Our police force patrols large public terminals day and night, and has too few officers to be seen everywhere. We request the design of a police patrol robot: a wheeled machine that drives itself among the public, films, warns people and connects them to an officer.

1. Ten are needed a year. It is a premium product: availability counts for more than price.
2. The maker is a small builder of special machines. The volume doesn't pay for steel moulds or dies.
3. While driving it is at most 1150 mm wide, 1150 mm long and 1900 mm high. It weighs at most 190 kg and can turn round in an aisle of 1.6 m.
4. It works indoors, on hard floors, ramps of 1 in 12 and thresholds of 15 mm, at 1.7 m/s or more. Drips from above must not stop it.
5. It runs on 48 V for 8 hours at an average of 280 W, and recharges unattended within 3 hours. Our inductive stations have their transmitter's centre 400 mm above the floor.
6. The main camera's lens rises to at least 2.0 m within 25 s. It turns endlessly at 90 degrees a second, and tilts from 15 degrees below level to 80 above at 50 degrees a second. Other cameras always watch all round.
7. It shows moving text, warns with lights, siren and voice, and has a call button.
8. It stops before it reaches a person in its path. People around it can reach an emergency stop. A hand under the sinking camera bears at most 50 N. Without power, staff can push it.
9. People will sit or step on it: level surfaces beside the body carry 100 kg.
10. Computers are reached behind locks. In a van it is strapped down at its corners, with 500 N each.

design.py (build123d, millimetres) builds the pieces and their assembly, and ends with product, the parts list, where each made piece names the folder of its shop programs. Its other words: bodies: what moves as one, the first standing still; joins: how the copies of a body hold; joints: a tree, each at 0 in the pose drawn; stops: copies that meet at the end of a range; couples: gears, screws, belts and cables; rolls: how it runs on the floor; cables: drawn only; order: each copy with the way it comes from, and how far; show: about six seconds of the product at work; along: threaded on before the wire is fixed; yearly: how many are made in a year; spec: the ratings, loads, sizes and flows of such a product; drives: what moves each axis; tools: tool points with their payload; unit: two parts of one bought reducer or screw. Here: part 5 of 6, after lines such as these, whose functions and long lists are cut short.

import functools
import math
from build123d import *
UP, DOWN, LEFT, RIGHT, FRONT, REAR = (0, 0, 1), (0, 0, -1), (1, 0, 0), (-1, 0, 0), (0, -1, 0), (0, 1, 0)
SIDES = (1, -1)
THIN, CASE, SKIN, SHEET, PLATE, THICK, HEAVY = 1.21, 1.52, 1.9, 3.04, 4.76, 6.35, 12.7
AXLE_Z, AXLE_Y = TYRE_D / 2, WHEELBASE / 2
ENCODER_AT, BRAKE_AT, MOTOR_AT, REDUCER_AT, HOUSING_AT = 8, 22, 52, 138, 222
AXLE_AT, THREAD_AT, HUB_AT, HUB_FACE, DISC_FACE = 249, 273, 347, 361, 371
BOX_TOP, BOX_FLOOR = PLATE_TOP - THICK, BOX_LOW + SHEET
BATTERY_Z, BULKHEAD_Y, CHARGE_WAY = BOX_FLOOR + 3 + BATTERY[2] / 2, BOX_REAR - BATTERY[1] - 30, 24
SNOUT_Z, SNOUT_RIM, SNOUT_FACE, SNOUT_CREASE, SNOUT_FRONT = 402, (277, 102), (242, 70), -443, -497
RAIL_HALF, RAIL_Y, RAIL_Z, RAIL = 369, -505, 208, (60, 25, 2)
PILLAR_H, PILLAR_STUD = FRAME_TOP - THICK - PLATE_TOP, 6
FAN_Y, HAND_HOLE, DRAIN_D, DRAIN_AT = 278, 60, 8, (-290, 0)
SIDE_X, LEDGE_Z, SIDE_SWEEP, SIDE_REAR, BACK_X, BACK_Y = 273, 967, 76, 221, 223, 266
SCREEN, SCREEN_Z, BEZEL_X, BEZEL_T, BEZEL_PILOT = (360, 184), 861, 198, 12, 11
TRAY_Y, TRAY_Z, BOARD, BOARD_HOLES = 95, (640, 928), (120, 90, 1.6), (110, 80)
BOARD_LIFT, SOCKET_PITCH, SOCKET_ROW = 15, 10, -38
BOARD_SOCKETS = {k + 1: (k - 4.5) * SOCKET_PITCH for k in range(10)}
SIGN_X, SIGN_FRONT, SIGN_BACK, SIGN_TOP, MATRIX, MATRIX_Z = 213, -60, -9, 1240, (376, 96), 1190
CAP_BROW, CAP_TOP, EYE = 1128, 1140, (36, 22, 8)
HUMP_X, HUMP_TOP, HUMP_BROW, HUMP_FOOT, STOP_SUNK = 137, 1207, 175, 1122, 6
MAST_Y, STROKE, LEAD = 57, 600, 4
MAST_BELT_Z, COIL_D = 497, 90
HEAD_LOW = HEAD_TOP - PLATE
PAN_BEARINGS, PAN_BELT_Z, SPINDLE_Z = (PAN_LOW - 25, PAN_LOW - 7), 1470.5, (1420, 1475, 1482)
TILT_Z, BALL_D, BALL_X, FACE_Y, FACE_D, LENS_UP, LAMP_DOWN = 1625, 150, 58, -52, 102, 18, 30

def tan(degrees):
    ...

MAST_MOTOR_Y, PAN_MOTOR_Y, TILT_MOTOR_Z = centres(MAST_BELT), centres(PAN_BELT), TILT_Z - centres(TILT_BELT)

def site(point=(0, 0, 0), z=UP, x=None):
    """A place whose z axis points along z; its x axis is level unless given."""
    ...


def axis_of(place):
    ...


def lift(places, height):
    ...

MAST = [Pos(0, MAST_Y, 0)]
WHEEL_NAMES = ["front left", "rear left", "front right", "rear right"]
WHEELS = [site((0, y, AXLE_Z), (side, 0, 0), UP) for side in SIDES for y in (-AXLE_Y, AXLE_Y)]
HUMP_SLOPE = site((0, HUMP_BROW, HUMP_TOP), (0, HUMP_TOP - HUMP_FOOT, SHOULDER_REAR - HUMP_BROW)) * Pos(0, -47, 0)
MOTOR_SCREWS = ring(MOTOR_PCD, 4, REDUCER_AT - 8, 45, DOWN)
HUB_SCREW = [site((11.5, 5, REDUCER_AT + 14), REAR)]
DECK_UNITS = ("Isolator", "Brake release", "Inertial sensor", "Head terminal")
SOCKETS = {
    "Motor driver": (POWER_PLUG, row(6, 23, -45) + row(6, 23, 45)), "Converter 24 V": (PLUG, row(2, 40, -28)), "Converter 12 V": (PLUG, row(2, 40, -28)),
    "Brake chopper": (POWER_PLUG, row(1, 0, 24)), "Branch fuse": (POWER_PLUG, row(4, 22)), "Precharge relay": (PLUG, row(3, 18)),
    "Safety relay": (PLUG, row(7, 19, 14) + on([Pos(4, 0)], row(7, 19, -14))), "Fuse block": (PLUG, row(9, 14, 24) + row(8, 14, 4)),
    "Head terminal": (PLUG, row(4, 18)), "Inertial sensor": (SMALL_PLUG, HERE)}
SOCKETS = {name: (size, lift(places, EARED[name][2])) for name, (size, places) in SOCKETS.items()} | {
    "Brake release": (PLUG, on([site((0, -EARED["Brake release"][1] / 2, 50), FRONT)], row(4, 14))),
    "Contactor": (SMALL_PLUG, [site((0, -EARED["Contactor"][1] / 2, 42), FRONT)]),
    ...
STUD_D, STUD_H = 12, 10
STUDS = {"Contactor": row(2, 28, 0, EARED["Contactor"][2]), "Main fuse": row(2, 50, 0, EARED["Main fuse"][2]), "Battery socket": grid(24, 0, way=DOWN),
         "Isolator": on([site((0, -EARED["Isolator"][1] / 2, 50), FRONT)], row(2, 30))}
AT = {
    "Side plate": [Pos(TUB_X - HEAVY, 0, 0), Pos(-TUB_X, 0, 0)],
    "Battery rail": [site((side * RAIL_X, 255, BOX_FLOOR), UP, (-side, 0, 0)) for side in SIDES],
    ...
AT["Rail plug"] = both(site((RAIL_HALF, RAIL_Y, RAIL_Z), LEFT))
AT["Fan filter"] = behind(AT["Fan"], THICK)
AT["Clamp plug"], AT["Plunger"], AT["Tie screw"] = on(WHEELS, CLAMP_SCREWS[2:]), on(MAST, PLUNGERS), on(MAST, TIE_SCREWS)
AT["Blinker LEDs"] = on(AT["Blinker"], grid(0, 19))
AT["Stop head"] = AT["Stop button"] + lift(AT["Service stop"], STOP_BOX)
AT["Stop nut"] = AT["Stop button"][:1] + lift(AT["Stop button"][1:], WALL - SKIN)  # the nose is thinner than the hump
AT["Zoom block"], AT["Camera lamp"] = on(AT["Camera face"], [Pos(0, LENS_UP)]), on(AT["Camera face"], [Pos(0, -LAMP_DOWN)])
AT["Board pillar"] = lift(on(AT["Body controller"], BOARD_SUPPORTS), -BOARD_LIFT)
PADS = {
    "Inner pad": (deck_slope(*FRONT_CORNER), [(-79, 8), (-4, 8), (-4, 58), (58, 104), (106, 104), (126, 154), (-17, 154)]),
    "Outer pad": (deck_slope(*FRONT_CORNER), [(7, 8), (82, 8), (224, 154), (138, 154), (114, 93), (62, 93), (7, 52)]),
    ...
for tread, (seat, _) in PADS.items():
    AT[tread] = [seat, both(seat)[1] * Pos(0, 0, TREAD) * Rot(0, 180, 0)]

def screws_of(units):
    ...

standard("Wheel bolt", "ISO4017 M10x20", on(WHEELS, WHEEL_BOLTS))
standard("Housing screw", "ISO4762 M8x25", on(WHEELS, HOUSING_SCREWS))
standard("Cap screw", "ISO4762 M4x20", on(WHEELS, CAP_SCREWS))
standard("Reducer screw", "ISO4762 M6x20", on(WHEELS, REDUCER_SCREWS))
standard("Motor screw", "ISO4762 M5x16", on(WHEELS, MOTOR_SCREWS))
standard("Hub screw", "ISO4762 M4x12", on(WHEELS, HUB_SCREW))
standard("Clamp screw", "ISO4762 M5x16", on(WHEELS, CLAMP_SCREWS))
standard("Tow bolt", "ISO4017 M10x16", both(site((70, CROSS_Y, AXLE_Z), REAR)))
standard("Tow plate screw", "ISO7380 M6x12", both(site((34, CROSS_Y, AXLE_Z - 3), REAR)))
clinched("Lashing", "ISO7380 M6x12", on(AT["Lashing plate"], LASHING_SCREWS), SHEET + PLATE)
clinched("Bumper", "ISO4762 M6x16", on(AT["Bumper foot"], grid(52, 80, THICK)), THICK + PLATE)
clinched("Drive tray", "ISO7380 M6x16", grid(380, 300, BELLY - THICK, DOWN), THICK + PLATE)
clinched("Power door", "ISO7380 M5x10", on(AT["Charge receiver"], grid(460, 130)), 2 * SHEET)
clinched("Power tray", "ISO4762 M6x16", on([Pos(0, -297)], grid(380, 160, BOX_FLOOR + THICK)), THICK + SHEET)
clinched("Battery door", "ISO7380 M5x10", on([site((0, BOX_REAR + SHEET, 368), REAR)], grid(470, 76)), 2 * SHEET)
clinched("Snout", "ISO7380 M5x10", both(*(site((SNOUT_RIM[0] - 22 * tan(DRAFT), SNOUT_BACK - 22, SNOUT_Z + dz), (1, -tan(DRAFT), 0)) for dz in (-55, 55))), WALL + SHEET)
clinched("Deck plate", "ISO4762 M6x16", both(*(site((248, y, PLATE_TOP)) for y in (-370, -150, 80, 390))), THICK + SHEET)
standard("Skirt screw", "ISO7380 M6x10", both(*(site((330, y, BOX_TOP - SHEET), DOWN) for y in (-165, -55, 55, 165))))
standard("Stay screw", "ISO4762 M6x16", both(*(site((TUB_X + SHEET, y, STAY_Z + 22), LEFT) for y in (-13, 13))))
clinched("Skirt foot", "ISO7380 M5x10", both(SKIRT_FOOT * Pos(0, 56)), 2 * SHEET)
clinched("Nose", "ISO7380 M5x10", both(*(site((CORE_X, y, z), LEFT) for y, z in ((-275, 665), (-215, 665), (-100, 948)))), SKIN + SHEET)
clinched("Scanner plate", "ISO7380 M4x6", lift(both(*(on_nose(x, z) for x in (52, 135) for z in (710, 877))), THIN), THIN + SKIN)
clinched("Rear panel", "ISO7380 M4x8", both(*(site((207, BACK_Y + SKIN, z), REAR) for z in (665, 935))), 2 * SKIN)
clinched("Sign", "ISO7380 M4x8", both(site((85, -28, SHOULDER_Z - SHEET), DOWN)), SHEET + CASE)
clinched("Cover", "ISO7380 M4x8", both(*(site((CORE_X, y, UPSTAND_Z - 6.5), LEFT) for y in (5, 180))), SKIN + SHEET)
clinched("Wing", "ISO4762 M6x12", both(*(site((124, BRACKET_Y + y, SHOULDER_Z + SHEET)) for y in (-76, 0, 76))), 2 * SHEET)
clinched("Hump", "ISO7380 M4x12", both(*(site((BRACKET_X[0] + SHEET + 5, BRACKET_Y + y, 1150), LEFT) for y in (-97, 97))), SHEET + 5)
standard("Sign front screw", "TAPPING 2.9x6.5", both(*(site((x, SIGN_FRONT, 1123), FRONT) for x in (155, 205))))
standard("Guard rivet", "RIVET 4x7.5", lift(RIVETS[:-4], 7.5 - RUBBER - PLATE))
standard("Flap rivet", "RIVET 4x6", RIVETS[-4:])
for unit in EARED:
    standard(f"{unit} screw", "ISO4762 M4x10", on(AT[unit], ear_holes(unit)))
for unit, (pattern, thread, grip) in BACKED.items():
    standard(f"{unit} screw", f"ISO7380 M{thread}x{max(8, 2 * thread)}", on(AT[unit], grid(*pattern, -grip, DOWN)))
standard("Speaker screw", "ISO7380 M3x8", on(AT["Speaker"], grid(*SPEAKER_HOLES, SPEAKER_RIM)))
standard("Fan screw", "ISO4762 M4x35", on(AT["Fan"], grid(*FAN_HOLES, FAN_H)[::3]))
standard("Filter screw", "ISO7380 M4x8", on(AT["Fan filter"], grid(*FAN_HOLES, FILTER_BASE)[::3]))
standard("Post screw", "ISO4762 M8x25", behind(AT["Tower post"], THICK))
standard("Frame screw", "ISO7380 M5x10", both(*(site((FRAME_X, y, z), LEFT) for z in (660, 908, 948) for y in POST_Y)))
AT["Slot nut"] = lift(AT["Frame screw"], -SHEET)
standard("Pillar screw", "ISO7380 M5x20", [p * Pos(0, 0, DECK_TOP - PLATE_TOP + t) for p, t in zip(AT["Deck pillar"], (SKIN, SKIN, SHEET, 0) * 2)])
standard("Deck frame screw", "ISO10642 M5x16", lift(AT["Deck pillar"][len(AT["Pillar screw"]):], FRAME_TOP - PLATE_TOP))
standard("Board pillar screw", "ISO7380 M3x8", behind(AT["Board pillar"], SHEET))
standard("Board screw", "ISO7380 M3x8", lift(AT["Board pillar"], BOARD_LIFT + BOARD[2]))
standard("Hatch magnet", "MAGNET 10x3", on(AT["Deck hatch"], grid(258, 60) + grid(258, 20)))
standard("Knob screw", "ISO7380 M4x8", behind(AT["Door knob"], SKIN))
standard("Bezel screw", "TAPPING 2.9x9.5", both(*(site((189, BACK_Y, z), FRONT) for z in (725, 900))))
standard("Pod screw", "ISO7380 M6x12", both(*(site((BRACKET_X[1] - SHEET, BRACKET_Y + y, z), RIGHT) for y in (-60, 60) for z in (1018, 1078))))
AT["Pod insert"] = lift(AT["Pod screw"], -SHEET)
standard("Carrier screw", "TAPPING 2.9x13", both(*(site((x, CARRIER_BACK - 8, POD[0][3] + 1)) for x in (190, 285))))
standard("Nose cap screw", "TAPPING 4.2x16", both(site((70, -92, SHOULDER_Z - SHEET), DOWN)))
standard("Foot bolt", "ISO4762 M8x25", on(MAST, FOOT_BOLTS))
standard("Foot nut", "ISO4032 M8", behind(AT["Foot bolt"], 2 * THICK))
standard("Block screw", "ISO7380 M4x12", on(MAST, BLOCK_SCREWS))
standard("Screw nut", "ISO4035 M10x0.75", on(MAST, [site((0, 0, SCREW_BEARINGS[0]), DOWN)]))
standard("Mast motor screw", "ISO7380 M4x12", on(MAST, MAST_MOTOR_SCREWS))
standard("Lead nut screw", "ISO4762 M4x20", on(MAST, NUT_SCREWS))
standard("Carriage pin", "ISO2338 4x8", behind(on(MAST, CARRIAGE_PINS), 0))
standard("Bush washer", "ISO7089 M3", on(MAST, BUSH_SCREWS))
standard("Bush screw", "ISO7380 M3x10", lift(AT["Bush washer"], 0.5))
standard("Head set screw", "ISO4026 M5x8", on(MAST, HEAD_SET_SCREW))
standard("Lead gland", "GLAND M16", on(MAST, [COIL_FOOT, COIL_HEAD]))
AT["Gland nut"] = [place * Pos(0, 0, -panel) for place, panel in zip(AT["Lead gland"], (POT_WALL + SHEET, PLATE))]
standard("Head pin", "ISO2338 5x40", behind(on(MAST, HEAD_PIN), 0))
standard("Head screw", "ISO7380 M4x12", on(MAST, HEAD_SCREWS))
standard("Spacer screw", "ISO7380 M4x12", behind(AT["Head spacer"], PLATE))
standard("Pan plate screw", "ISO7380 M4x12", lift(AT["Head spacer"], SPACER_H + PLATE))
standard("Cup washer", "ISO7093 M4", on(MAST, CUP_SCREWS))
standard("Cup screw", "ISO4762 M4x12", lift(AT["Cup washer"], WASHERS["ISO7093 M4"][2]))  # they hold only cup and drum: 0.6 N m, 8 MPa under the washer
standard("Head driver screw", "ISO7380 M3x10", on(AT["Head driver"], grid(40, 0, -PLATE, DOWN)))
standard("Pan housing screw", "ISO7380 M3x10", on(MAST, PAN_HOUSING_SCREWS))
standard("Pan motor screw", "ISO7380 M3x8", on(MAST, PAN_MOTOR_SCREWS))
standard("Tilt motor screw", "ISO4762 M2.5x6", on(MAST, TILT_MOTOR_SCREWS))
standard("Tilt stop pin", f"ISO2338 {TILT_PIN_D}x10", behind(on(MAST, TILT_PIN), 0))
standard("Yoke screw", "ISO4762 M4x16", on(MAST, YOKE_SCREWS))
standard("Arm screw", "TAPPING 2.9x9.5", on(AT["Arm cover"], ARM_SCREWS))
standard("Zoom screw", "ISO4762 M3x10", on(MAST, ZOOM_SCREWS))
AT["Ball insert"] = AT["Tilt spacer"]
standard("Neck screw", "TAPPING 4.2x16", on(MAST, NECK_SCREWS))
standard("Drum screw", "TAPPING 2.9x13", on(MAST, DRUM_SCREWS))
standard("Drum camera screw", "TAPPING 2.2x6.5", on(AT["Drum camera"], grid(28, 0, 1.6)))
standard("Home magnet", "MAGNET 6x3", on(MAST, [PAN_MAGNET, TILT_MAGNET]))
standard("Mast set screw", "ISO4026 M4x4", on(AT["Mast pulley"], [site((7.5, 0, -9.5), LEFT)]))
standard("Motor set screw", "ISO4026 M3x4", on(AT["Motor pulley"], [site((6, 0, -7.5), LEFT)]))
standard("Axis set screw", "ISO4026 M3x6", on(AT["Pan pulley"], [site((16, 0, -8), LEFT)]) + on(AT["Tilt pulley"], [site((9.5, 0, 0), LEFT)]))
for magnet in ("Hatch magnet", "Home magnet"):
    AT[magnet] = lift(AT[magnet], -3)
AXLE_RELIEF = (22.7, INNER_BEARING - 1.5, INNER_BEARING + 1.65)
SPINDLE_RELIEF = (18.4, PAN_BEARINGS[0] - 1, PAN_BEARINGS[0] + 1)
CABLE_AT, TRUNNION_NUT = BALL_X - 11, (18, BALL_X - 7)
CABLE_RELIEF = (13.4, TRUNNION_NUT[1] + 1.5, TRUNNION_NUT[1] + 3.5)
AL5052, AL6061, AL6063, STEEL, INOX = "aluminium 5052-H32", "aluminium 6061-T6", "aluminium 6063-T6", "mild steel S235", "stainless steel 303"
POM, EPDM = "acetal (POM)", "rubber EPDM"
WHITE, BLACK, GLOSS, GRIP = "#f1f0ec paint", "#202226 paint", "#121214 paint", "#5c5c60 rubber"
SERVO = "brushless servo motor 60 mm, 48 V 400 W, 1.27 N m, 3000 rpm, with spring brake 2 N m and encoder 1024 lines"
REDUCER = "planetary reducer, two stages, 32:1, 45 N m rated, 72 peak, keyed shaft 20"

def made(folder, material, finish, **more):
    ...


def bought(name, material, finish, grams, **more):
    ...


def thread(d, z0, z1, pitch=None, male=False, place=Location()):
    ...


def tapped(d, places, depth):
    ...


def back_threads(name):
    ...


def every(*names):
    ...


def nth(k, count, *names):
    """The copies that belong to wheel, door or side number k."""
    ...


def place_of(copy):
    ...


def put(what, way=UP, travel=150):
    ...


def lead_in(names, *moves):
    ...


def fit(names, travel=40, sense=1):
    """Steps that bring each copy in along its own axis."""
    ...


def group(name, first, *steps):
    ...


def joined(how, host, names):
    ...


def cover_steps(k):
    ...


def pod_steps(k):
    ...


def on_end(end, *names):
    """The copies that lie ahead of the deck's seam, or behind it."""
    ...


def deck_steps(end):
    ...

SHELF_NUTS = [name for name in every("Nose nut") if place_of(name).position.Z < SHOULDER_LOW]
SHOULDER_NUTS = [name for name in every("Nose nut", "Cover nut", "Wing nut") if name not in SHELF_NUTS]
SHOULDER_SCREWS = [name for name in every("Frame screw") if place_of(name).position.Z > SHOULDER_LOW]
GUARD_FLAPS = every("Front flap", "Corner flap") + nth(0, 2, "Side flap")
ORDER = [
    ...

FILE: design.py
    group("mast drive", "Lead screw-1", put("@bearing block", DOWN), *fit(every("Screw nut"), 60), put("Mast pulley-2", DOWN), *fit(["Mast set screw-2"])),
    group("mast", "Mast foot-1", put("Mast column-1"), put("@mast drive", DOWN, 720), *fit(every("Block screw")), put("@mast tube", UP, 850),
          put(["Mast motor-1", "Mast rotor-1"], UP, 900), *fit(every("Mast motor screw")), put("Mast pulley-1", DOWN), *fit(["Mast set screw-1"]),
          {"put": ["Mast belt-1"], "in_place": "wound"}, *fit(["Limit sensor-1"])),
    # Deck plate and tower frame
    *(group(f"skirt {k + 1}", nth(k, 1, "Skirt"), *fit(nth(k + 2, 1, "Side flap")), *fit(nth(k, 2, "Flap rivet"))) for k in range(2)),
    group("tower frame", "Deck plate-1", put(every("Tower post")), *fit(every("Post screw")), put("@mast"), *fit(every("Foot bolt")), *fit(every("Foot nut")),
          put(every("Speaker", "Fan", "Deck pillar", *DECK_UNITS)), *fit(every("Speaker screw", "Fan screw", *screws_of(DECK_UNITS)), 100), *fit(every("Fan filter")), *fit(every("Filter screw"))),
    put("@tower frame", UP, 600), *fit(every("Deck plate screw")), *fit(every("Blanking grommet")), put("Deck frame-1", UP, 850), *fit(every("Deck frame screw")),
    put("@skirt 1", LEFT, 300), put("@skirt 2", RIGHT, 300), *fit(every("Skirt screw"), 450), *fit(every("Skirt foot screw")),
    *(group(f"{name} wheel", nth(k, 1, "Rim"), put(nth(k, 1, "Tyre"), axis_of(WHEELS[k]), 200), put(nth(k, 1, "Rim shield"), -axis_of(WHEELS[k]))) for k, name in enumerate(WHEEL_NAMES)),
    *(put(f"@{name} wheel", axis_of(WHEELS[k]), 250) for k, name in enumerate(WHEEL_NAMES)),
    *fit(every("Wheel bolt"), 120), put(nth(0, 2, "Hub cap"), LEFT), put(nth(1, 2, "Hub cap"), RIGHT),
    group("bumper", "Bumper rail-1", put(every("Bumper arm"), REAR), put(every("Bumper foot"), REAR), put(["Left guard-1", "Right guard-1"], DOWN), *fit(every("Rail plug")),
          put("Contact edge-1", FRONT), *fit(GUARD_FLAPS), *fit(every("Guard rivet"))),
    put("@bumper", FRONT, 300), *fit(every("Bumper screw")),
    group("camera bezel", "Camera bezel-1", put("Depth camera-1"), *fit(every("Depth camera screw"))),
    group("front deck", "Front deck-1", put("@camera bezel", REAR, 60), *deck_steps(-1)), put("@front deck", FRONT, 500),
    group("rear deck", "Rear deck-1", *fit(every("Hatch magnet")), *deck_steps(1)), put("@rear deck", REAR, 600), *fit(every("Deck hatch")),
    *fit(["Pillar screw-4", "Pillar screw-8"]), put(every(*PADS)),
    *(put(nth(k, 2, "Slot nut") + nth(k + 3, 2, "Slot nut"), UP, 500) for k in range(3)),
    group("left tray", "Electronics tray-1", put(["Computer-1", "Router-1", "Service stop-1", "Service stop head-1"], LEFT), *fit(nth(0, 4, "Computer screw") + every("Router screw", "Service stop screw"))),
    group("right tray", "Electronics tray-2", put(["Computer-2", *every("Mast driver", "Board pillar")], RIGHT), *fit(nth(1, 4, "Computer screw") + every("Mast driver screw", "Board pillar screw")),
          put("Body controller-1", RIGHT), *fit(every("Board screw"))),
    put("@left tray", LEFT, 300), put("@right tray", RIGHT, 300), *fit([name for name in every("Frame screw") if name not in SHOULDER_SCREWS]),
    group("scanner", "Scanner shelf-1", *fit(SHELF_NUTS), put(every("Laser scanner", "Amplifier")), *fit(every("Laser scanner screw", "Amplifier screw"))),
    put("@scanner"), *fit(["Pillar screw-3", "Pillar screw-7"]),
    # The shoulder with sign, hump and camera drum
    group("drum", "Camera drum-1", *fit(every("Drum camera"), 25), *fit(every("Drum camera screw"), 25), put("Neck-1", DOWN), *fit(every("Drum screw"))),
    group("hump", "Hump-1", put(["Stop button-1", "Stop head-1"], axis_of(HUMP_SLOPE)), put("Stop nut-1", -axis_of(HUMP_SLOPE), 60), put("@drum"), *fit(every("Neck screw"))),
    group("sign", "Sign case-1", *fit(every("Sign nut")), put("Sign front-1", FRONT), lead_in(["Light sensor-1"], (0, 20, 0), (40, 0, 65), (0, -100, 0)),
          put("LED matrix-1", FRONT), *fit(every("LED matrix screw", "Sign front screw"))),
    group("shoulder", "Shoulder-1", *fit(SHOULDER_NUTS), put("Coil pot-1"), put("Drain nipple-1", UP, 280), *fit(["Lead gland-1"], 280), put("Gland nut-1", DOWN, 200),
          put("@sign"), put("Nose cap-1"), *fit(every("Sign screw", "Nose cap screw"))),
    put("@shoulder", UP, 520), *fit(SHOULDER_SCREWS), *fit(["Limit sensor-2"]),
    group("guide", "Guide bush-1", put("Wiper-1")), put("@guide"), *fit(every("Bush washer")), *fit(every("Bush screw")),
    # The tower's skin and the wing
    group("nose", "Nose-1", *fit(every("Scanner plate nut"), 15), put("Scanner plate-1", FRONT), *fit(every("Scanner plate screw")),
          put(["Call button-1", "Call key-1"], axis_of(AT["Call button"][0])), put("Call nut-1", -axis_of(AT["Call button"][0])),
          put(["Stop button-2", "Stop head-2"], axis_of(AT["Stop button"][1])), put("Stop nut-2", -axis_of(AT["Stop button"][1])), *fit(every("Microphone")), put("Slot liner-1", REAR, 300)),
    put("@nose", FRONT, 400), *fit(every("Nose screw")), *cover_steps(0), *cover_steps(1),
    *pod_steps(0), *pod_steps(1),
    group("wing", "Wing centre-1", put("Left tail-1", LEFT), put("Right tail-1", RIGHT), put("@left pod", FRONT), put("@right pod", FRONT), *fit(every("Satellite antenna", "Radio antenna", "Rear camera"))),
    put("@wing", REAR, 550), *fit(every("Wing screw"), 150), put("@hump", UP, 350), *fit(every("Hump screw"), 120),

    group("rear panel", "Rear panel-1", put(["Rear screen-1", "Light sensor-2", "Screen bezel-1"], REAR), *fit(every("Rear screen screw", "Bezel screw"))),
    put("@rear panel", REAR, 300), *fit(every("Rear panel screw")),
    # The head
    group("pan stage", "Pan housing-1", put(nth(0, 1, "Pan bearing inner", "Pan bearing outer"), DOWN), put("Spindle spacer-1"), put(nth(1, 1, "Pan bearing inner", "Pan bearing outer")),
          put("Pan plate-1"), *fit(every("Pan housing screw") + ["Grommet-2"]), put("Pan spacer-1"), put("Pan pulley-1"), put("Pan spindle-1"), *fit(every("Spindle nut")), *fit(["Axis set screw-1"]),
          put(["Slip ring-1", "Slip ring core-1"], DOWN), put(["Pan motor-1", "Pan rotor-1"], DOWN), *fit(every("Pan motor screw")), put("Motor pulley-1"), *fit(["Motor set screw-1"]),
          {"put": ["Pan belt-1"], "in_place": "wound"}),
    group("head base", "Head plate-1", *fit(every("Core grommet")), put("Head flange-1", DOWN), *fit(every("Head screw")), put(every("Head spacer", "Head driver")),
          *fit(every("Spacer screw", "Head driver screw")), *fit(["Lead gland-2"], 60), put("Gland nut-2")),
    put("@head base"), *fit(every("Head pin"), 60, -1), *fit(every("Head set screw"), 100), put("@pan stage"), *fit(every("Pan plate screw")),
    put("Upper drum-1"), put("Camera cup-1"), *fit(every("Cup washer"), 100), *fit(every("Cup screw"), 100), put("Home sensor-1"),
    group("ball", "Camera ball-1", *fit(every("Ball insert")), *fit(["Home magnet-2"]), lead_in(["Trunnion nut-1"], (45, 0, 0), (0, -120, 0))),
    group("face", "Camera face-1", put(["Camera lamp-1", "Zoom block-1"], REAR)),
    group("yoke", "Yoke-1", *fit(["Home magnet-1", "Home sensor-2"]), {"put": ["Tilt motor-1", "Tilt rotor-1"], "path": [[-25, 0, 0], [0, -120, 0]]}, *fit(every("Tilt motor screw")),
          put("Motor pulley-2", LEFT), *fit(["Motor set screw-2"])),
    put("@yoke"), *fit(every("Yoke screw"), 120), put("@ball"), *fit(every("Tilt spacer", "Cable spacer")),
    put(every("Tilt bearing inner", "Tilt bearing outer"), LEFT), put(every("Cable bearing inner", "Cable bearing outer"), RIGHT),
    *fit(every("Drive trunnion", "Cable trunnion")), put("Cable sleeve-1", RIGHT), *fit(every("Tilt pulley")), *fit(["Axis set screw-2"]), {"put": ["Tilt belt-1"], "in_place": "wound"},
    *fit(every("Tilt stop pin"), sense=-1), put("@face", FRONT), *fit(every("Zoom screw"), 60), put("Arm cover-1", LEFT), put("Arm cover-2", RIGHT), *fit(every("Arm screw")),
]

JOINS = [
    # TIG welds
    *joined("weld", "Tub floor-1", every("Side plate", "Front cross plate", "Rear cross plate")),
    *joined("weld", "Chassis box-1", every("Side plate", "Front cross plate", "Rear cross plate", "Battery rail", "Battery stop", "Front wall", "Rear wall")),
    *joined("weld", "Bumper rail-1", every("Bumper arm", "Left guard", "Right guard")), ["Mast column-1", "Mast foot-1", "weld"], ["Sign front-1", "Sign case-1", "weld"],
    *([f"Bumper arm-{k}", f"Bumper foot-{k}", "weld"] for k in (1, 2)),
    *(join for k, side in enumerate(("Left", "Right")) for join in (
        *joined("weld", f"{side} cover-1", nth(k, 1, "Door stop") + nth(k, 2, "Hinge pin")), *joined("weld", f"Door-{k + 1}", nth(k, 2, "Hinge eye")),
        *joined("press", f"{side} cover-1", nth(k, 2, "Rear panel nut")), nth(k, 1, "Skirt foot nut", "Skirt stay") + ["press"], *joined("press", f"Wing bracket-{k + 1}", nth(k, 2, "Hump nut")),
        *joined("press", f"{side} pod-1", nth(k, 4, "Pod insert")), *joined("glue", f"{side} tail-1", [f"{side} pod-1", "Wing centre-1", f"Satellite antenna-{k + 1}"]))),
    # Pins, bearings and seals are pressed. Nuts in sheet are clinched, inserts are melted in, and caps and plugs hold by ribs
    *joined("press", "Front cross plate-1", on_end(-1, "Lashing nut", "Bumper nut")), *joined("press", "Rear cross plate-1", on_end(1, "Lashing nut")),
    *joined("press", "Tub floor-1", every("Drive tray nut")), *joined("press", "Chassis box-1", every("Power tray nut", "Deck plate nut")),
    *joined("press", "Rear wall-1", every("Battery door nut")), *joined("press", "Front wall-1", every("Snout nut")), *joined("press", "Scanner shelf-1", SHELF_NUTS),
    *joined("press", "Shoulder-1", SHOULDER_NUTS), *joined("press", "Nose-1", every("Scanner plate nut")), *joined("press", "Sign case-1", every("Sign nut")),
    *joined("press", "Bumper rail-1", every("Rail plug")), *joined("press", "Front deck-1", on_end(-1, "Sonar")), *joined("press", "Rear deck-1", on_end(1, "Sonar")),
    *joined("press", "Mast tube-1", every("Carriage pin")), ["Head pin-1", "Head flange-1", "press"], ["Slip ring core-1", "Core grommet-1", "press"],
    *joined("press", "Camera ball-1", every("Ball insert")), *joined("press", "Yoke-1", every("Tilt bearing outer", "Cable bearing outer", "Tilt stop pin")), ["Cable sleeve-1", "Cable trunnion-1", "press"],
    *joined("press", "Lead screw-1", nth(0, 2, "Screw bearing inner")), *joined("press", "Pan spindle-1", nth(0, 2, "Pan bearing inner")),
    *(nth(k, 1, *pair) + ["clamp"] for k in range(4) for pair in (("Reducer sun", "Wheel rotor"), ("Coupling", "Reducer carrier"), ("Coupling", "Axle"))),
    *joined("press", "Carriage-1", every("Plunger")),
    *(join for k in range(4) for join in (nth(k, 1, "Shaft seal", "Bearing cap") + ["press"], nth(k, 1, "Hub cap", "Rim") + ["press"], nth(k, 1, "Tyre", "Rim") + ["press"],
                                          *joined("press", f"Axle-{k + 1}", nth(k, 2, "Wheel bearing inner")), *joined("press", f"Bearing housing-{k + 1}", nth(k, 2, "Clamp plug")))),
    # Adhesive, and the hatch's magnets
    *joined("glue", "Front deck-1", every("Camera bezel", "Inner pad", "Outer pad", "Short pad")), *joined("glue", "Rear deck-1", every("Side pad", "Rear pad", "Hatch magnet")),
    *joined("magnet", "Deck hatch-1", every("Hatch magnet")), *joined("glue", "Wing centre-1", every("Radio antenna", "Rear camera")),
    *(nth(k, 1, "Rim shield", "Rim") + ["glue"] for k in range(4)), ["Slot liner-1", "Nose-1", "glue"],
    ["Contact edge-1", "Bumper rail-1", "glue"], ["Microphone-1", "Nose-1", "glue"], ["Light sensor-1", "Sign front-1", "glue"], ["Light sensor-2", "Rear panel-1", "glue"],
    ["Stop sleeve-1", "Mast tube-1", "glue"], ["Slip ring-1", "Pan spindle-1", "glue"], ["Home sensor-1", "Camera cup-1", "glue"], *joined("glue", "Coil pot-1", every("Shoulder", "Drain nipple")),
    *joined("glue", "Yoke-1", ["Home magnet-1", "Home sensor-2"]), ["Home magnet-2", "Camera ball-1", "glue"], *joined("glue", "Camera face-1", every("Camera lamp", "Zoom block")),
]

BODIES = {
    "frame": ["Tub floor-1"],
    **{f"{name} wheel": nth(k, 1, "Tyre", "Rim", "Rim shield", "Hub cap", "Axle", "Axle nut", "Axle key", "Coupling", "Inner spacer", "Reducer carrier") + nth(k, 2, "Wheel bearing inner")
       + nth(k, 4, "Wheel bolt", "Clamp screw") for k, name in enumerate(WHEEL_NAMES)},
    **{f"{name} rotor": nth(k, 1, "Wheel rotor", "Reducer sun", "Hub screw") for k, name in enumerate(WHEEL_NAMES)},
    "mast screw": ["Lead screw-1", "Screw spacer-1", "Screw nut-1", "Mast pulley-2", "Mast set screw-2", *nth(0, 2, "Screw bearing inner")],
    "mast rotor": ["Mast rotor-1", "Mast pulley-1", "Mast set screw-1"],
    "lead nut": every("Nut block", "Lead nut", "Lead nut screw", "Tie screw"),
    "mast": every("Mast tube", "Carriage", "Carriage pin", "Plunger", "Pan plate screw", "Stop sleeve", "Head flange", "Head pin", "Head plate", "Head screw", "Head spacer", "Spacer screw",
                  "Head driver", "Head driver screw", "Pan plate", "Pan housing", "Pan housing screw", "Pan bearing outer", "Pan motor", "Pan motor screw", "Pan belt", "Slip ring core",
                  "Upper drum", "Camera cup", "Cup screw", "Cup washer", "Head set screw", "Core grommet") + ["Home sensor-1", "Grommet-2", "Lead gland-2", "Gland nut-2"],
    "pan rotor": ["Pan rotor-1", "Motor pulley-1", "Motor set screw-1"],
    "yoke": every("Yoke", "Yoke screw", "Pan spindle", "Pan spacer", "Pan pulley", "Spindle nut", "Slip ring", "Tilt motor", "Tilt motor screw", "Tilt belt", "Tilt bearing outer", "Arm cover", "Arm screw")
            + ["Spindle spacer-1", "Cable bearing outer-1", "Tilt stop pin-1", "Axis set screw-1", "Home magnet-1", "Home sensor-2", *nth(0, 2, "Pan bearing inner")],
    "tilt rotor": ["Tilt rotor-1", "Motor pulley-2", "Motor set screw-2"],
    "camera": every("Camera ball", "Camera face", "Camera lamp", "Zoom block", "Zoom screw", "Ball insert", "Tilt spacer", "Drive trunnion", "Cable trunnion", "Cable sleeve", "Tilt pulley")
              + ["Axis set screw-2", "Home magnet-2", *every("Tilt bearing inner", "Cable bearing inner", "Cable spacer", "Trunnion nut")],
    **{f"{side} door": nth(k, 1, "Door", "Lock barrel", "Lock nut", "Door knob", "Knob screw") + nth(k, 2, "Hinge eye") for k, side in enumerate(("left", "right"))},
    "left lock": ["Lock plug-1"], "right lock": ["Lock plug-2"], "stop button": ["Stop head-1"], "nose stop": ["Stop head-2"], "service stop": ["Service stop head-1"], "call button": ["Call key-1"],
}


def joint(name, kind, carrier, place, moves=None, axis=None, **more):
    return {"name": name, "type": kind, "on": carrier, "moves": moves or name, "at": list(place.position), "axis": list(axis or axis_of(place)), **more}


def lead(d, *corners, colour="black", bodies=("frame",)):
    """A cable along these corners, which it rounds at up to four diameters; its last point lies on the last body."""
    points = [Vector(p) for p in corners]
    runs = [b - a for a, b in zip(points, points[1:])]
    through = [(points[0], runs[0])]
    for k, (corner, before, after) in enumerate(zip(points[1:], runs, runs[1:])):
        room = min(before.length * (0.49 if k else 0.97), after.length * (0.49 if k < len(runs) - 2 else 0.97))
        cut = min(room, 4 * d * max(tan(before.get_angle(after) / 2), 0.5))
        through += [(corner - before.normalized() * cut, before), (corner + after.normalized() * cut, after)]
    return {"d": d, "finish": f"{colour} rubber",
            "through": [[bodies[0], list(p), list(way.normalized())] for p, way in through] + [[bodies[-1], list(points[-1]), list(runs[-1].normalized())]]}


def spot(copy, x=0, y=0, z=0):
    return (place_of(copy) * Pos(x, y, z)).position


def at_height(point, z):
    return Vector(point.X, point.Y, z)


def over(start, end, z, *by):
    """Up or down from start to the height z, across by way of these points, and on to end."""
    return [start, at_height(start, z), *((x, y, z) for x, y in by), at_height(end, z), end]


def back_of(copy, depth, reach):
    return [spot(copy, z=-depth), spot(copy, z=-depth - reach)]


def port(copy, number=1, reach=0):
    """The floor of a unit's socket, or a point so far out of it."""
    (_, _, deep), places = SOCKETS[copy.rsplit("-", 1)[0]]
    return (place_of(copy) * places[number - 1] * Pos(0, 0, reach - deep)).position


def stud(copy, number, reach=0):
    return (place_of(copy) * STUDS[copy.rsplit("-", 1)[0]][number - 1] * Pos(0, 0, STUD_H + reach)).position


SLOT_LEVEL, LOFT, TUB_LEVEL, RISER_Y = 802, 565, 260, -145  # the trays' cable way, the rooms inside the deck and the tub, and the way up behind the scanner


def through_slot(end, z, reach):
    """From the height z beside the mast, through the tray's cable way and back into a socket that faces the door."""
    inner, outer = math.copysign(105, end.X), end.X + math.copysign(reach, end.X)
    return [(inner, end.Y, z), (inner, end.Y, SLOT_LEVEL), (outer, end.Y, SLOT_LEVEL), (outer, end.Y, end.Z), end]


def to_board(number, z):
    return through_slot(spot("Body controller-1", BOARD_SOCKETS[number], SOCKET_ROW, BOARD[2]), z, 30)


def to_router(number, z):
    return through_slot(port("Router-1", number), z, 60)


def to_mast_driver(number, z):
    return through_slot(port("Mast driver-1", number), z, 50)


def to_computer(k, number, z=LOFT):
    """Up the riser ahead of the mast, or down from the height z, and round the front post."""
    end = port(f"Computer-{k}", number)
    x, y = math.copysign(20 + 6 * number, end.X), -75 - 10 * (number > 6)
    return [(x, y, z), (x, y, end.Z), (end.X, y, end.Z), end]


def to_tray(start, end, x, z):
    """A loop over the box's opening: the drive tray comes down 200 before anything is unplugged."""
    return [start, at_height(start, z), (x, 0, z), (x, 0, TUB_LEVEL), at_height(end, TUB_LEVEL), end]


def bus(k, number):
    """A socket in the row of a motor driver that faces the robot's middle."""
    return port(f"Motor driver-{k}", number + 6 * (k == 1))


def wheel_lead(k, side, d, number, along, high, colour):
    start, end = port(f"Motor driver-{k}", 6 * (k - 1) + (3 + number if side > 0 else 4 - number)), -SIDES[k - 1]
    plug = Vector(side * along, end * AXLE_Y, AXLE_Z + high)
    return lead(d, start, at_height(start, 240), (start.X, end * 100, 240), (start.X, end * 100, 295), at_height(plug, 295), plug, colour=colour)


def fused(number, x, z):
    """From the fuse block up through the deck to the height z."""
    return over(port("Fuse block-1", number), Vector(x, RISER_Y, z), 490)


def guarded(number, x, z):
    """The same from the safety relay."""
    return over(port("Safety relay-1", number), Vector(x, RISER_Y, z), 480)


def coiled_lead(turns=8):
    """From the head's terminal box through the pot's gland, round the mast, and through the head's gland to its driver."""
    start, gland = port("Head terminal-1"), spot("Lead gland-1", z=30)
    coil = lead(8, start, at_height(start, 700), (gland.X, 120, 820), at_height(gland, 960), gland)
    helix = [(210, HUMP_TOP - 32, 0.7), *((270 + 90 * k, HUMP_TOP - 16 + 4.4 * k, 0.06) for k in range(4 * turns - 1)), (150, 1340, 0.7)]
    for angle, z, rise in helix:
        place = MAST[0] * Rot(0, 0, angle) * site((COIL_D / 2, 0, z), (0, 1, rise))
        coil["through"].append(["frame", list(place.position), list(axis_of(place))])
    tail = [(spot("Lead gland-2", z=29), UP), (spot("Lead gland-2", z=-9), UP), ((-53, MAST_Y - 24, 1441), (-0.25, -0.97, 0)), (port("Head driver-1", 2, 8), LEFT), (port("Head driver-1", 2), LEFT)]
    coil["through"] += [["mast", list(point), list(way)] for point, way in tail]
    return coil


def drum_lead(k):
    eye, side = f"Drum camera-{k + 1}", SIDES[k > 2]
    way = (side * 62, MAST_Y + 3 * (k % 3 - 1) * side)
    bend = port(eye, reach=45)
    round_pot = [(side * 52, MAST_Y + math.copysign(52, bend.Y - MAST_Y), 1310)] * (k % 3 == 0)
    return lead(2.5, port(eye), bend, *round_pot, (*way, 1280), (*way, 1000 - 4 * k), *to_computer(2, 7 + k, 900))


def deck_chain(name, depth, *numbers):
    return [lead(3, *back_of(f"{name}-{a}", depth, 24), *back_of(f"{name}-{b}", depth, 24)[::-1]) for a, b in zip(numbers, numbers[1:])]


#   48 V, 100 A, 25 mm2: battery, its socket, main fuse, isolator. The minus pole goes to the return bars of both branch fuse holders.
#   First holder, 2 x 40 A on 6 mm2: the charge receiver (30 A), and by a flat twin the fuse block, whose two 15 A ways feed the converters.
#   48 V drive rail, 4 x 18 A peak: two contactors in series, then the second holder, 40 A on 6 mm2 for each dual driver. Each runs two motors, their brakes and their encoders.
#   The precharge relay bridges the second contactor with 47 ohm for 1 s before it closes (1 A; 2 mF take 0.5 s). The chopper takes the 310 J of a stop with the contactors open.
#   24 V, 15 A: converter, fuse block; computers, scanner, amplifier, safety relay, body controller, the brake release's charger, and through the safety relay the mast driver and the head's steppers.
#   12 V, 15 A: converter, fuse block; router, sign, screen, ultrasonic sensors, and the head's camera, lamp and logic. The head's terminal box puts both rails and Ethernet on the coiled lead.
#   The first computer commands the motor drivers and the mast driver by CAN, and the body controller by a USB serial lead. USB feeds the fixed cameras and the inertial sensor.
#   The two palm buttons in series, the service stop, the contact edge, the scanner's two safe outputs and the brake release open the safety relay. It cuts all seven drives, tells the first computer, and the brakes close.
#   It reads the wheels' encoders. From 1.9 m/s the robot stops in 0.7 m (0.13 s, then 4.2 m/s2), so the scanner's field reaches 0.9 m past the bumper and 0.2 m past the guards.
#   In reverse or turning on the spot the relay allows 0.25 m/s, and close to people 0.1: a stop in 6 mm (0.05 s, then 4.2 m/s2), within the contact edge's overtravel of 8.
#   Behind the deck's hatch, the brake release feeds all four brakes 24 V from its own cells, so that the robot can be pushed without power. Its key, or the service station's, resets the relay.
#   The body controller switches corner lamps, each warning light, each light bar, siren and fans, and reads the call button.
#   The mast driver runs the mast motor and reads its encoder and both limit sensors. The head driver runs both steppers and reads their home sensors.
# The 100 A poles are single cores with lugs; every other lead holds its own return and ends in a keyed plug. Plugs, lugs and ties aren't drawn
CABLES = [
    # Supply
    lead(9, stud("Battery socket-1", 1), *over(stud("Battery socket-1", 1, 150), stud("Main fuse-1", 2), 425), colour="red"),
    lead(9, stud("Battery socket-1", 2), *over(stud("Battery socket-1", 2, 150), port("Branch fuse-1", 2), 425)),
    lead(9, stud("Battery socket-1", 2), stud("Battery socket-1", 2, 80), *over(Vector(-165, -110, BATTERY_Z), port("Branch fuse-2", 2), 425)),
    lead(9, *over(stud("Main fuse-1", 1), stud("Isolator-1", 2, 60), 460), stud("Isolator-1", 2), colour="red"),
    lead(9, *over(stud("Contactor-1", 2), stud("Isolator-1", 1, 60), 460), stud("Isolator-1", 1), colour="red"),
    lead(9, *over(stud("Contactor-1", 2), port("Branch fuse-1"), 425), colour="red"),
    lead(9, *over(stud("Contactor-1", 1), stud("Contactor-2", 2), 425), colour="red"),
    lead(9, *over(stud("Contactor-2", 1), port("Branch fuse-2"), 425), colour="red"),
    *(lead(3, *over(stud("Contactor-2", k), port("Precharge relay-1", k), 400), colour="red") for k in (1, 2)),
    *(lead(12, *to_tray(port("Branch fuse-2", 2 + k), bus(k, 1), x, 445)) for k, x in ((1, -118), (2, -100))),
    lead(8, *over(bus(1, 6), port("Brake chopper-1"), 235)),
    lead(12, port("Branch fuse-1", 3), at_height(port("Branch fuse-1", 3), SNOUT_Z), port("Charge receiver-1", reach=100), port("Charge receiver-1")),
    lead(8, *over(port("Branch fuse-1", 4), port("Fuse block-1", 9), 390)),
    *(lead(6, *to_tray(port("Fuse block-1", way), port(f"Converter {volts} V-1", number), x, 440)) for way, volts, number, x in ((5, 12, 1, -160), (6, 12, 2, -45), (7, 24, 1, 45), (8, 24, 2, 160))),
    lead(4, *over(port("Fuse block-1", 10), port("Safety relay-1", 14), 440)),
    lead(3, *fused(1, 24, port("Laser scanner-1").Z), port("Laser scanner-1", 3)), lead(3, *fused(2, 20, port("Amplifier-1").Z), port("Amplifier-1", 4)),
    lead(4, *fused(3, 56, 900), (8, -52, 1000), (8, -52, MATRIX_Z - MATRIX[1] / 2)),
    lead(3, *fused(4, 68, SCREEN_Z), (68, 170, SCREEN_Z), (6, 215, SCREEN_Z), (6, BACK_Y + SKIN, SCREEN_Z)),
    *(lead(3, *back_of(f"Sonar-{k}", 24, 90), at_height(port("Fuse block-1", 11), 555), port("Fuse block-1", 11)) for k in (1, 5)),
    *(lead(5, *fused(11 + k, 40 * side, LOFT), *to_computer(k, 1)) for k, side in ((1, 1), (2, -1))),
    lead(3, *fused(14, -80, LOFT), *to_board(1, LOFT)), lead(4, *fused(15, 80, LOFT), *to_router(1, LOFT)),
    lead(4, *fused(16, -50, 590), (-50, 165, 590), at_height(port("Head terminal-1", 3), 590), port("Head terminal-1", 3)),
    # CAN
    lead(4, *to_tray(Vector(10, RISER_Y, LOFT), bus(1, 5), 25, 470)[::-1], *to_computer(1, 2), colour="purple"),
    lead(4, *over(bus(1, 4), bus(2, 4), 230), colour="purple"),
    lead(3, *to_computer(1, 3, 620)[::-1], (-95, -75, 620), *to_mast_driver(5, 620), colour="purple"),
    # Wheel motors, brakes and encoders
    *(wheel_lead(k, side, *kind) for k in (1, 2) for side in SIDES
      for kind in ((7, 3, MOTOR_AT + 19, 42, "orange"), (4, 2, BRAKE_AT + 15, 29, "black"), (5, 1, ENCODER_AT + 7, 30, "green"))),
    *(lead(4, port("Brake release-1", 1 + k), *to_tray(port("Brake release-1", 1 + k, 50), bus(k, 3), 8 * k - 24, 435)) for k in (1, 2)),
    lead(3, port("Brake release-1", 4), *over(port("Brake release-1", 4, 50), port("Fuse block-1", 17), 474)),
    # Stop circuit
    *(lead(3, port(f"Contactor-{k}"), *over(port(f"Contactor-{k}", reach=20), port("Safety relay-1", number), 430)) for k, number in ((1, 7), (2, 2))),
    lead(3, *over(port("Precharge relay-1", 3), port("Safety relay-1", 6), 436)),
    *(lead(5, *to_tray(port("Safety relay-1", 3 + k), bus(k, 2), 8 * k - 42, 452), colour="green") for k in (1, 2)),
    lead(4, (-120, RAIL_Y - RAIL[0] / 2, 224), (-120, -420, 224), (-120, -370, 240), (-120, -190, 240), *over(Vector(-150, -150, 240), port("Safety relay-1"), 462)),
    lead(4, port("Brake release-1"), *over(port("Brake release-1", reach=50), port("Safety relay-1", 3), 468), colour="yellow"),
    lead(4, *guarded(10, -45, 780), (-60, 100, 850), (0, 137, 900), *back_of("Stop button-1", 40, 16)[::-1], colour="yellow"),
    lead(4, *back_of("Stop button-2", 40, 16), (42, -60, 1050), (42, 120, 1050), *back_of("Stop button-1", 40, 16)[::-1], colour="yellow"),
    lead(4, *guarded(13, -8, SLOT_LEVEL), (100, 25, SLOT_LEVEL), (170, 25, SLOT_LEVEL), (170, 25, 816), colour="yellow"),
    lead(4, *guarded(11, -24, port("Laser scanner-1").Z), port("Laser scanner-1"), colour="yellow"),
    lead(3, *guarded(12, -16, 580), *to_computer(1, 4, 580)),
    lead(4, *guarded(8, -70, 700), *to_mast_driver(4, 700)),
    lead(4, *guarded(9, -60, 580), (-60, 165, 580), at_height(port("Head terminal-1", 2), 580), port("Head terminal-1", 2)),
    # Mast
    lead(4, spot("Mast motor-1", z=-124), at_height(spot("Mast motor-1"), 740), *to_mast_driver(1, 740)),
    lead(3, spot("Limit sensor-1", z=28), spot("Limit sensor-1", z=55), (80, MAST_Y, 720), (50, 15, 720), *to_mast_driver(3, 720)),
    lead(3, spot("Limit sensor-2", z=28), spot("Limit sensor-2", z=55), (80, MAST_Y, 880), (50, 15, 880), (-50, 15, 880), *to_mast_driver(2, 880)),
    lead(DRAIN_D, *back_of("Drain nipple-1", 18, 60), (-75, 130, 960), (-75, 130, 590), (-290, 70, 560), (*DRAIN_AT, 550), (*DRAIN_AT, BOX_TOP), colour="grey"),  # the pot's drain hose
    # Deck
    *deck_chain("Sonar", 24, 1, 2, 3, 4), *deck_chain("Sonar", 24, 5, 6, 7, 8), *deck_chain("Corner lamp", 0, 1, 2), *deck_chain("Corner lamp", 0, 3, 4),
    *(lead(3, *back_of(f"Sonar-{k}", 24, 110), (0, -280, LOFT), *to_computer(1, number)) for k, number in ((1, 5), (5, 6))),
    *(lead(3, *back_of(f"Corner lamp-{k}", 0, 80), (-80, 290, 600), *to_board(2, 600)) for k in (2, 4)),
    *(lead(3, (side * 281, FAN_Y, 530), (side * 60 - 40, FAN_Y, 530), (-85, 235, 545), *to_board(8, 545)) for side in SIDES),
    lead(4, port("Depth camera-1"), port("Depth camera-1", reach=60), *to_computer(1, 7)),
    lead(3, port("Inertial sensor-1"), at_height(port("Inertial sensor-1"), LOFT), (170, -85, LOFT), *to_computer(1, 8)),
    lead(3, (0, -308, 266), (0, -308, 295), (0, -180, 295), (0, -180, 580), (-90, -60, 580), *to_board(7, 580)),
    *(lead(3, *over(spot(f"Speaker-{k}", z=33), port("Amplifier-1", number, 35), 590), port("Amplifier-1", number)) for k, number in ((1, 5), (2, 1))),
    # Tower
    lead(4, port("Amplifier-1", 3), port("Amplifier-1", 3, 80), at_height(port("Amplifier-1", 3, 80), 610), *to_computer(2, 2, 610)),
    lead(5, port("Laser scanner-1", 2), port("Laser scanner-1", 2, 80), at_height(port("Laser scanner-1", 2, 80), 820), *to_computer(1, 9, 820)),
    lead(2, spot("Microphone-1", z=8), spot("Microphone-1", z=60), at_height(port("Amplifier-1", 2, 28), 880), port("Amplifier-1", 2, 28), port("Amplifier-1", 2)),
    lead(3, *back_of("Call button-1", 32, 40), (-105, -60, 900), *to_board(9, 900)),
    lead(3, *to_computer(1, 10, 600)[::-1], (-95, -85, 600), *to_board(10, 600)),
    lead(4, *to_computer(1, 11, 630)[::-1], *to_router(2, 630)), lead(4, *to_computer(2, 3, 640)[::-1], (70, -50, 640), *to_router(3, 640)),
    lead(5, *back_of("Rear screen-1", 0, 60), (-85, 150, 861), (-85, 0, 861), *to_computer(2, 4, 861)),
    lead(2, *back_of("Light sensor-2", EYE[2], 20), (-6, BACK_Y - 18, SCREEN_Z), (-6, BACK_Y + SKIN, SCREEN_Z)),
    lead(4, (0, -52, MATRIX_Z - MATRIX[1] / 2), (0, -52, 960), *to_router(4, 960)),
    lead(2, *back_of("Light sensor-1", EYE[2], 20), (-180, -32, MATRIX_Z - MATRIX[1] / 2 + 4)),
    # Wing
    *(lead(3, *back_of(f"{lamp}-{k}", 0, 44), (side * 190, 50, 1045 + dz), (side * 105, 50, 1045 + dz), (side * 105, 110, 990 + dz), *to_board(number + k, 930))
      for k, side in ((1, 1), (2, -1)) for lamp, number, dz in (("Blinker", 2, 3), ("Light bar", 4, -3))),
    *(lead(3, *back_of(f"Satellite antenna-{k}", 12, 34), (side * 200, 290, 1072), (side * 50, 290, 1072), (side * 50, 200, 1072), *to_router(4 + k, 1000)) for k, side in ((1, 1), (2, -1))),
    lead(4, *back_of("Radio antenna-1", 12, 40), (0, 200, 1066), *to_router(7, 980)),
    lead(3, *back_of("Rear camera-1", 8, 36), (-20, 380, 1060), (-20, 200, 1056), (-95, 130, 940), (-95, 0, 900), *to_computer(2, 5, 880)),
    # Head
    *(drum_lead(k) for k in range(6)),
    lead(4, port("Head terminal-1", 4), at_height(port("Head terminal-1", 4), 600), *to_router(8, 600)),
    coiled_lead(),
    lead(3, port("Head driver-1"), port("Head driver-1", reach=36), (62, MAST_Y + 54, 1438), (17.5, MAST_Y + 54, 1438), bodies=["mast"]),
    *(lead(2.4, port("Head driver-1", number), port("Head driver-1", number, 10), *over(at_height(spot("Core grommet-2", x), port("Head driver-1", number).Z), spot("Core grommet-1", x), HEAD_LOW - 7.6),
           bodies=["mast"]) for number, x in ((3, -1.25), (4, 1.25))),
    lead(1.5, *over(port("Head driver-1", 5), at_height(spot("Grommet-2"), 1478), 1441), (0, MAST_Y - 43, 1478), bodies=["mast"]),
    lead(3, (3, MAST_Y, SPINDLE_Z[0] + 26), (3, MAST_Y, TILT_MOTOR_Z), spot("Tilt motor-1", z=-32), bodies=["yoke"]),
    lead(4, (-2, MAST_Y, SPINDLE_Z[0] + 26), (-2, MAST_Y, TILT_MOTOR_Z), (-76, MAST_Y, TILT_MOTOR_Z), (-76, MAST_Y, TILT_Z), port("Zoom block-1"), bodies=["yoke", "camera"]),
    lead(2, *back_of("Camera lamp-1", 10, 20), port("Zoom block-1", 2), bodies=["camera"]),
    lead(1.5, (0, MAST_Y + 4, SPINDLE_Z[0] + 26), (0, MAST_Y + 4, TILT_MOTOR_Z), (-67, MAST_Y + 4, TILT_MOTOR_Z), (-67, MAST_Y + 18, 1560), (-67, MAST_Y + 18, TILT_Z + 30),
         (-67, MAST_Y + 6, TILT_Z + 30), bodies=["yoke"]),
]

product = {
    "name": "Police patrol robot",
    "yearly": 10,
    "pieces": {
        "Side plate": made("side_plate", AL6061, BLACK),
        "Front cross plate": made("front_cross_plate", AL5052, BLACK),
        "Rear cross plate": made("rear_cross_plate", AL5052, BLACK),
        "Tub floor": made("tub_floor", AL5052, BLACK),
        "Chassis box": made("chassis_box", AL5052, BLACK),
        "Front wall": made("front_wall", AL5052, BLACK),
        "Rear wall": made("rear_wall", AL5052, BLACK),
        "Battery rail": made("battery_rail", AL6063, BLACK),
        "Battery door": made("battery_door", AL5052, BLACK),
        "Lashing plate": made("lashing_plate", "stainless steel 304", "stainless steel"),
        "Tow plate": made("tow_plate", STEEL, BLACK),
        "Front housing": made("front_housing", "ABS", BLACK),
        "Bumper rail": made("bumper_rail", STEEL, BLACK),
        "Bumper arm": made("bumper_arm", STEEL, BLACK),
        "Bumper foot": made("bumper_foot", STEEL, BLACK),
        "Left guard": made("left_guard", STEEL, BLACK),
        "Right guard": made("right_guard", STEEL, BLACK),
        "Front flap": made("front_flap", EPDM, "black rubber"),
        "Corner flap": made("corner_flap", EPDM, "black rubber"),
        "Side flap": made("side_flap", EPDM, "black rubber"),
        "Skirt": made("skirt", AL5052, BLACK),
        "Drive tray": made("drive_tray", AL6061, "aluminium"),
        "Power tray": made("power_tray", AL6061, "aluminium"),
        "Axle": made("axle", "alloy steel 42CrMo4", "blackened steel", threads=[thread(25, THREAD_AT, AXLE_RELIEF[1], 1.5, True)]),
        "Coupling": made("coupling", "steel C45", "blackened steel"),
        "Bearing housing": made("bearing_housing", AL6061, "black anodised aluminium"),
        "Bearing cap": made("bearing_cap", AL6061, "black anodised aluminium"),
        "Inner spacer": made("inner_spacer", "steel C45", "blackened steel"),
        "Outer spacer": made("outer_spacer", "steel C45", "blackened steel"),
        "Rim shield": made("rim_shield", "ABS", "black plastic"),
        "Deck plate": made("deck_plate", AL6061, BLACK),
        "Front deck": made("front_deck", "ABS", WHITE),
        "Rear deck": made("rear_deck", "ABS", WHITE),
        "Camera bezel": made("camera_bezel", "PA12", WHITE),
        "Deck hatch": made("deck_hatch", "steel DC01", WHITE),
        "Inner pad": made("inner_pad", EPDM, GRIP),
        "Outer pad": made("outer_pad", EPDM, GRIP),
        "Side pad": made("side_pad", EPDM, GRIP),
        "Rear pad": made("rear_pad", EPDM, GRIP),
        "Tower post": made("tower_post", AL6063, "aluminium"),
        "Shoulder": made("shoulder", AL5052, WHITE),
        "Electronics tray": made("electronics_tray", AL5052, "aluminium"),
        "Scanner shelf": made("scanner_shelf", AL5052, "aluminium"),
        "Nose": made("nose", AL5052, WHITE),
        "Scanner plate": made("scanner_plate", AL5052, WHITE),
        "Slot liner": made("slot_liner", "PA12", WHITE),
        "Nose cap": made("nose_cap", "PETG", WHITE),
        "Left cover": made("left_cover", AL5052, WHITE),
        "Right cover": made("right_cover", AL5052, WHITE),
        "Door": made("door", AL5052, WHITE),
        "Door stop": made("door_stop", AL5052, WHITE),
        "Rear panel": made("rear_panel", AL5052, WHITE),
        "Screen bezel": made("screen_bezel", "ABS", WHITE),
        "Sign case": made("sign_case", AL5052, WHITE),
        "Sign front": made("sign_front", AL5052, WHITE),
        "Hump": made("hump", "PETG", WHITE),
        "Left pod": made("left_pod", "PETG", WHITE),
        "Right pod": made("right_pod", "PETG", WHITE),
        "Left tail": made("left_tail", "PETG", WHITE),
        "Right tail": made("right_tail", "PETG", WHITE),
        "Wing centre": made("wing_centre", "PETG", WHITE),
        "Mast foot": made("mast_foot", AL6061, "aluminium"),
        "Mast column": made("mast_column", AL6061, "aluminium"),
        "Bearing block": made("bearing_block", AL6061, "aluminium"),
        "Carriage": made("carriage", POM, "white plastic"),
        "Mast tube": made("mast_tube", AL6061, "aluminium"),
        "Stop sleeve": made("stop_sleeve", AL6061, "aluminium"),
        "Guide bush": made("guide_bush", POM, "black plastic"),
        "Head flange": made("head_flange", AL6061, "aluminium"),
        "Neck": made("neck", "PETG", WHITE),
        "Camera drum": made("camera_drum", "PETG", WHITE),
        "Head plate": made("head_plate", AL5052, "aluminium"),
        "Pan plate": made("pan_plate", AL5052, "aluminium"),
        "Upper drum": made("upper_drum", "PETG", WHITE),
        "Camera cup": made("camera_cup", "PETG", WHITE),
        "Pan housing": made("pan_housing", AL6061, "aluminium"),
        "Pan spindle": made("pan_spindle", "aluminium 7075-T6", "aluminium", threads=[thread(20, SPINDLE_Z[0], SPINDLE_RELIEF[1], 1, True)]),
        "Pan spacer": made("pan_spacer", AL6061, "aluminium"),
        "Yoke": made("yoke", "ASA", GLOSS),
        "Arm cover": made("arm_cover", "PA12", GLOSS),
        "Camera ball": made("camera_ball", "PA12", GLOSS),
        "Camera face": made("camera_face", "acrylic", "black plastic"),
        "Tilt spacer": made("tilt_spacer", INOX, "stainless steel"),
        "Drive trunnion": made("drive_trunnion", INOX, "stainless steel"),
        "Cable trunnion": made("cable_trunnion", INOX, "stainless steel", threads=[thread(15, CABLE_AT, CABLE_RELIEF[1], 1, True)]),
        "Body controller": made("body_controller", "FR4", "green plastic"),
        "Power door": made("power_door", AL5052, BLACK),
        "Skirt stay": made("skirt_stay", AL5052, BLACK),
        "Battery stop": made("battery_stop", AL5052, BLACK),
        "Deck frame": made("deck_frame", AL6061, "aluminium"),
        "Short pad": made("short_pad", EPDM, GRIP),
        "Wing bracket": made("wing_bracket", AL5052, WHITE),
        "Left carrier": made("left_carrier", "PETG", WHITE),
        "Right carrier": made("right_carrier", "PETG", WHITE),
        "Nut block": made("nut_block", POM, "white plastic"),
        "Screw spacer": made("screw_spacer", INOX, "stainless steel"),
        "Coil pot": made("coil_pot", "PETG", "black plastic"),
        "Spindle spacer": made("spindle_spacer", AL6061, "aluminium"),
        "Cable spacer": made("cable_spacer", INOX, "stainless steel"),
        "Tyre": bought("tubeless tyre 15 x 6.50-8, ribbed, 280 kg", "rubber", "black rubber", 3200),
        "Rim": bought("alloy wheel rim 8 x 5, 4 x 100, with valve", "aluminium", "chrome", 1900),
        "Hub cap": bought("wheel centre cap 50", "ABS", "black plastic", 14),
        "Wheel bearing outer": {"bought": "BEARING 6205"},
        "Wheel bearing inner": {"bought": "BEARING 6205"},
        "Shaft seal": bought("double-lip hub seal 30 x 47 x 7, nitrile", "rubber", "black rubber", 16),
        "Axle nut": bought("slotted shaft nut KM5, M25 x 1.5, self-locking", "steel", "steel", 28, threads=[thread(25, 0, 7, 1.5)]),
        "Axle key": bought("parallel key DIN 6885 A 6 x 6 x 20", "steel", "steel", 5),
        "Wheel motor": bought(SERVO, "steel", "black paint", 900),
        "Wheel rotor": bought(SERVO, "steel", "steel", 520),
        "Wheel brake": bought(SERVO, "steel", "zinc steel", 450),
        "Wheel encoder": bought(SERVO, "PA6", "red plastic", 50),
        "Reducer": bought(REDUCER, "steel", "aluminium", 950, threads=tapped(5, lift(MOTOR_SCREWS, -20), 12)),
        "Reducer sun": bought(REDUCER, "steel", "steel", 130, threads=tapped(4, lift(HUB_SCREW, -16), 10.4)),
        "Reducer carrier": bought(REDUCER, "steel", "steel", 600),
        "Rail plug": bought("tube plug 60 x 25", "LDPE", "black plastic", 9),
        "Contact edge": bought("safety contact edge 32 x 24, 738 long, 8 mm overtravel, two channels, self-adhesive", "rubber EPDM", "black rubber", 420),
        "Battery": bought("LiFePO4 battery cassette 48 V 50 Ah, 100 A, with protection circuit, thermistor, handles and blind-mate plug", "steel", "blue paint", 22000, threads=back_threads("Battery")),
        "Charge receiver": bought("inductive charge receiver 48 V 30 A", "aluminium", "grey paint", 3200, threads=back_threads("Charge receiver")),
        "Motor driver": bought("dual brushless servo driver 48 V, 2 x 30 A peak, CAN, encoder outputs, brake outputs with a passive release input", "aluminium", "aluminium", 650),
        "Converter 24 V": bought("DC-DC converter 48 V to 24 V 15 A", "aluminium", "aluminium", 560),
        "Converter 12 V": bought("DC-DC converter 48 V to 12 V 15 A", "aluminium", "aluminium", 520),
        "Contactor": bought("DC contactor 48 V 100 A, coil 24 V, with mirror contact", "PA6", "black plastic", 200),
        "Main fuse": bought("fuse holder with bolt-down fuse 58 V 100 A", "PA6", "black plastic", 90),
        "Safety relay": bought("configurable safety relay 24 V, PL d, with contact edge input, safe speed monitor and manual reset", "PA6", "yellow plastic", 520),
        "Fuse block": bought("blade fuse block, 16 ways on 48, 24 and 12 V rails, 58 V fuses, with return bar", "PA6", "black plastic", 280),
        "Isolator": bought("battery isolator 48 V 200 A", "PA6", "red plastic", 260),
        "Inertial sensor": bought("inertial measurement unit, USB, 5 V", "aluminium", "orange paint", 60),
        "Branch fuse": bought("fuse holder with two bolt-down fuses 58 V 40 A and a return bar", "PA6", "black plastic", 120),
        "Precharge relay": bought("precharge relay 48 V with resistor 47 ohm, coil 24 V", "PA6", "black plastic", 80),
        "Brake chopper": bought("brake chopper 58 V with resistor 2 ohm, 1 kJ a stop", "aluminium", "aluminium", 260),
        "Brake release": bought("brake release unit: key switch, reset key, fuse, step-up trickle charger and its own NiMH cells, 24 V 2 Ah", "PA6", "grey plastic", 650),
        "Head terminal": bought("terminal box for 12 V, 24 V and Ethernet, with two 3 A fuses", "PA6", "grey plastic", 70),
        "Battery socket": bought("blind-mate battery socket 48 V 120 A, touch-proof", "PA6", "black plastic", 110, threads=back_threads("Battery socket")),
        "Charge grommet": bought("rubber grommet 20 x 24, groove 3", "rubber", "black rubber", 2),
        "Clamp plug": bought("rubber plug for a 9 mm hole", "rubber", "black rubber", 1.2),
        "Fan filter": bought("fan filter 60 x 60 with clip-on grid and mat", "PA6", "black plastic", 10),
        "Plunger": bought("press-in spring plunger 8 with acetal ball, 7 to 13 N", "stainless steel", "stainless steel", 2),
        "Drain nipple": bought("hose nipple 6 with collar", "PA6", "white plastic", 0.5),
        "Trunnion nut": bought("panel nut M15 x 1", "brass", "nickel", 2.5, threads=[thread(15, TRUNNION_NUT[1] - 3, TRUNNION_NUT[1], 1)]),
        "Pod insert": bought("knurled heat-set insert M6 x 10, for a hole of 8", "brass", "brass", 2.2, threads=[thread(6, 0, -10)]),
        "Ball insert": bought("knurled heat-set insert M8 x 8, for a hole of 9.7", "brass", "brass", 2.2, threads=[thread(8, 0, -8)]),
        "Siren": bought("electronic siren 24 V 15 W", "ABS", "black plastic", 220, threads=back_threads("Siren")),
        "Speaker": bought("loudspeaker 66 mm, square frame, 4 ohm, weatherproof", "steel", "black paint", 170),
        "Fan": bought("fan with finger guard 60 x 29, 24 V 2 W", "PBT", "black plastic", 70),
        "Deck pillar": bought("hexagon pillar M5 x 110, male and female, faced to 108.6", "steel", "zinc steel", 72, threads=[thread(5, -PILLAR_STUD, 0, male=True), thread(5, PILLAR_H, PILLAR_H - 18)]),
        "Sonar": bought("ultrasonic sensor 20 mm, 12 V, in a rubber sleeve", "rubber", "black plastic", 18),
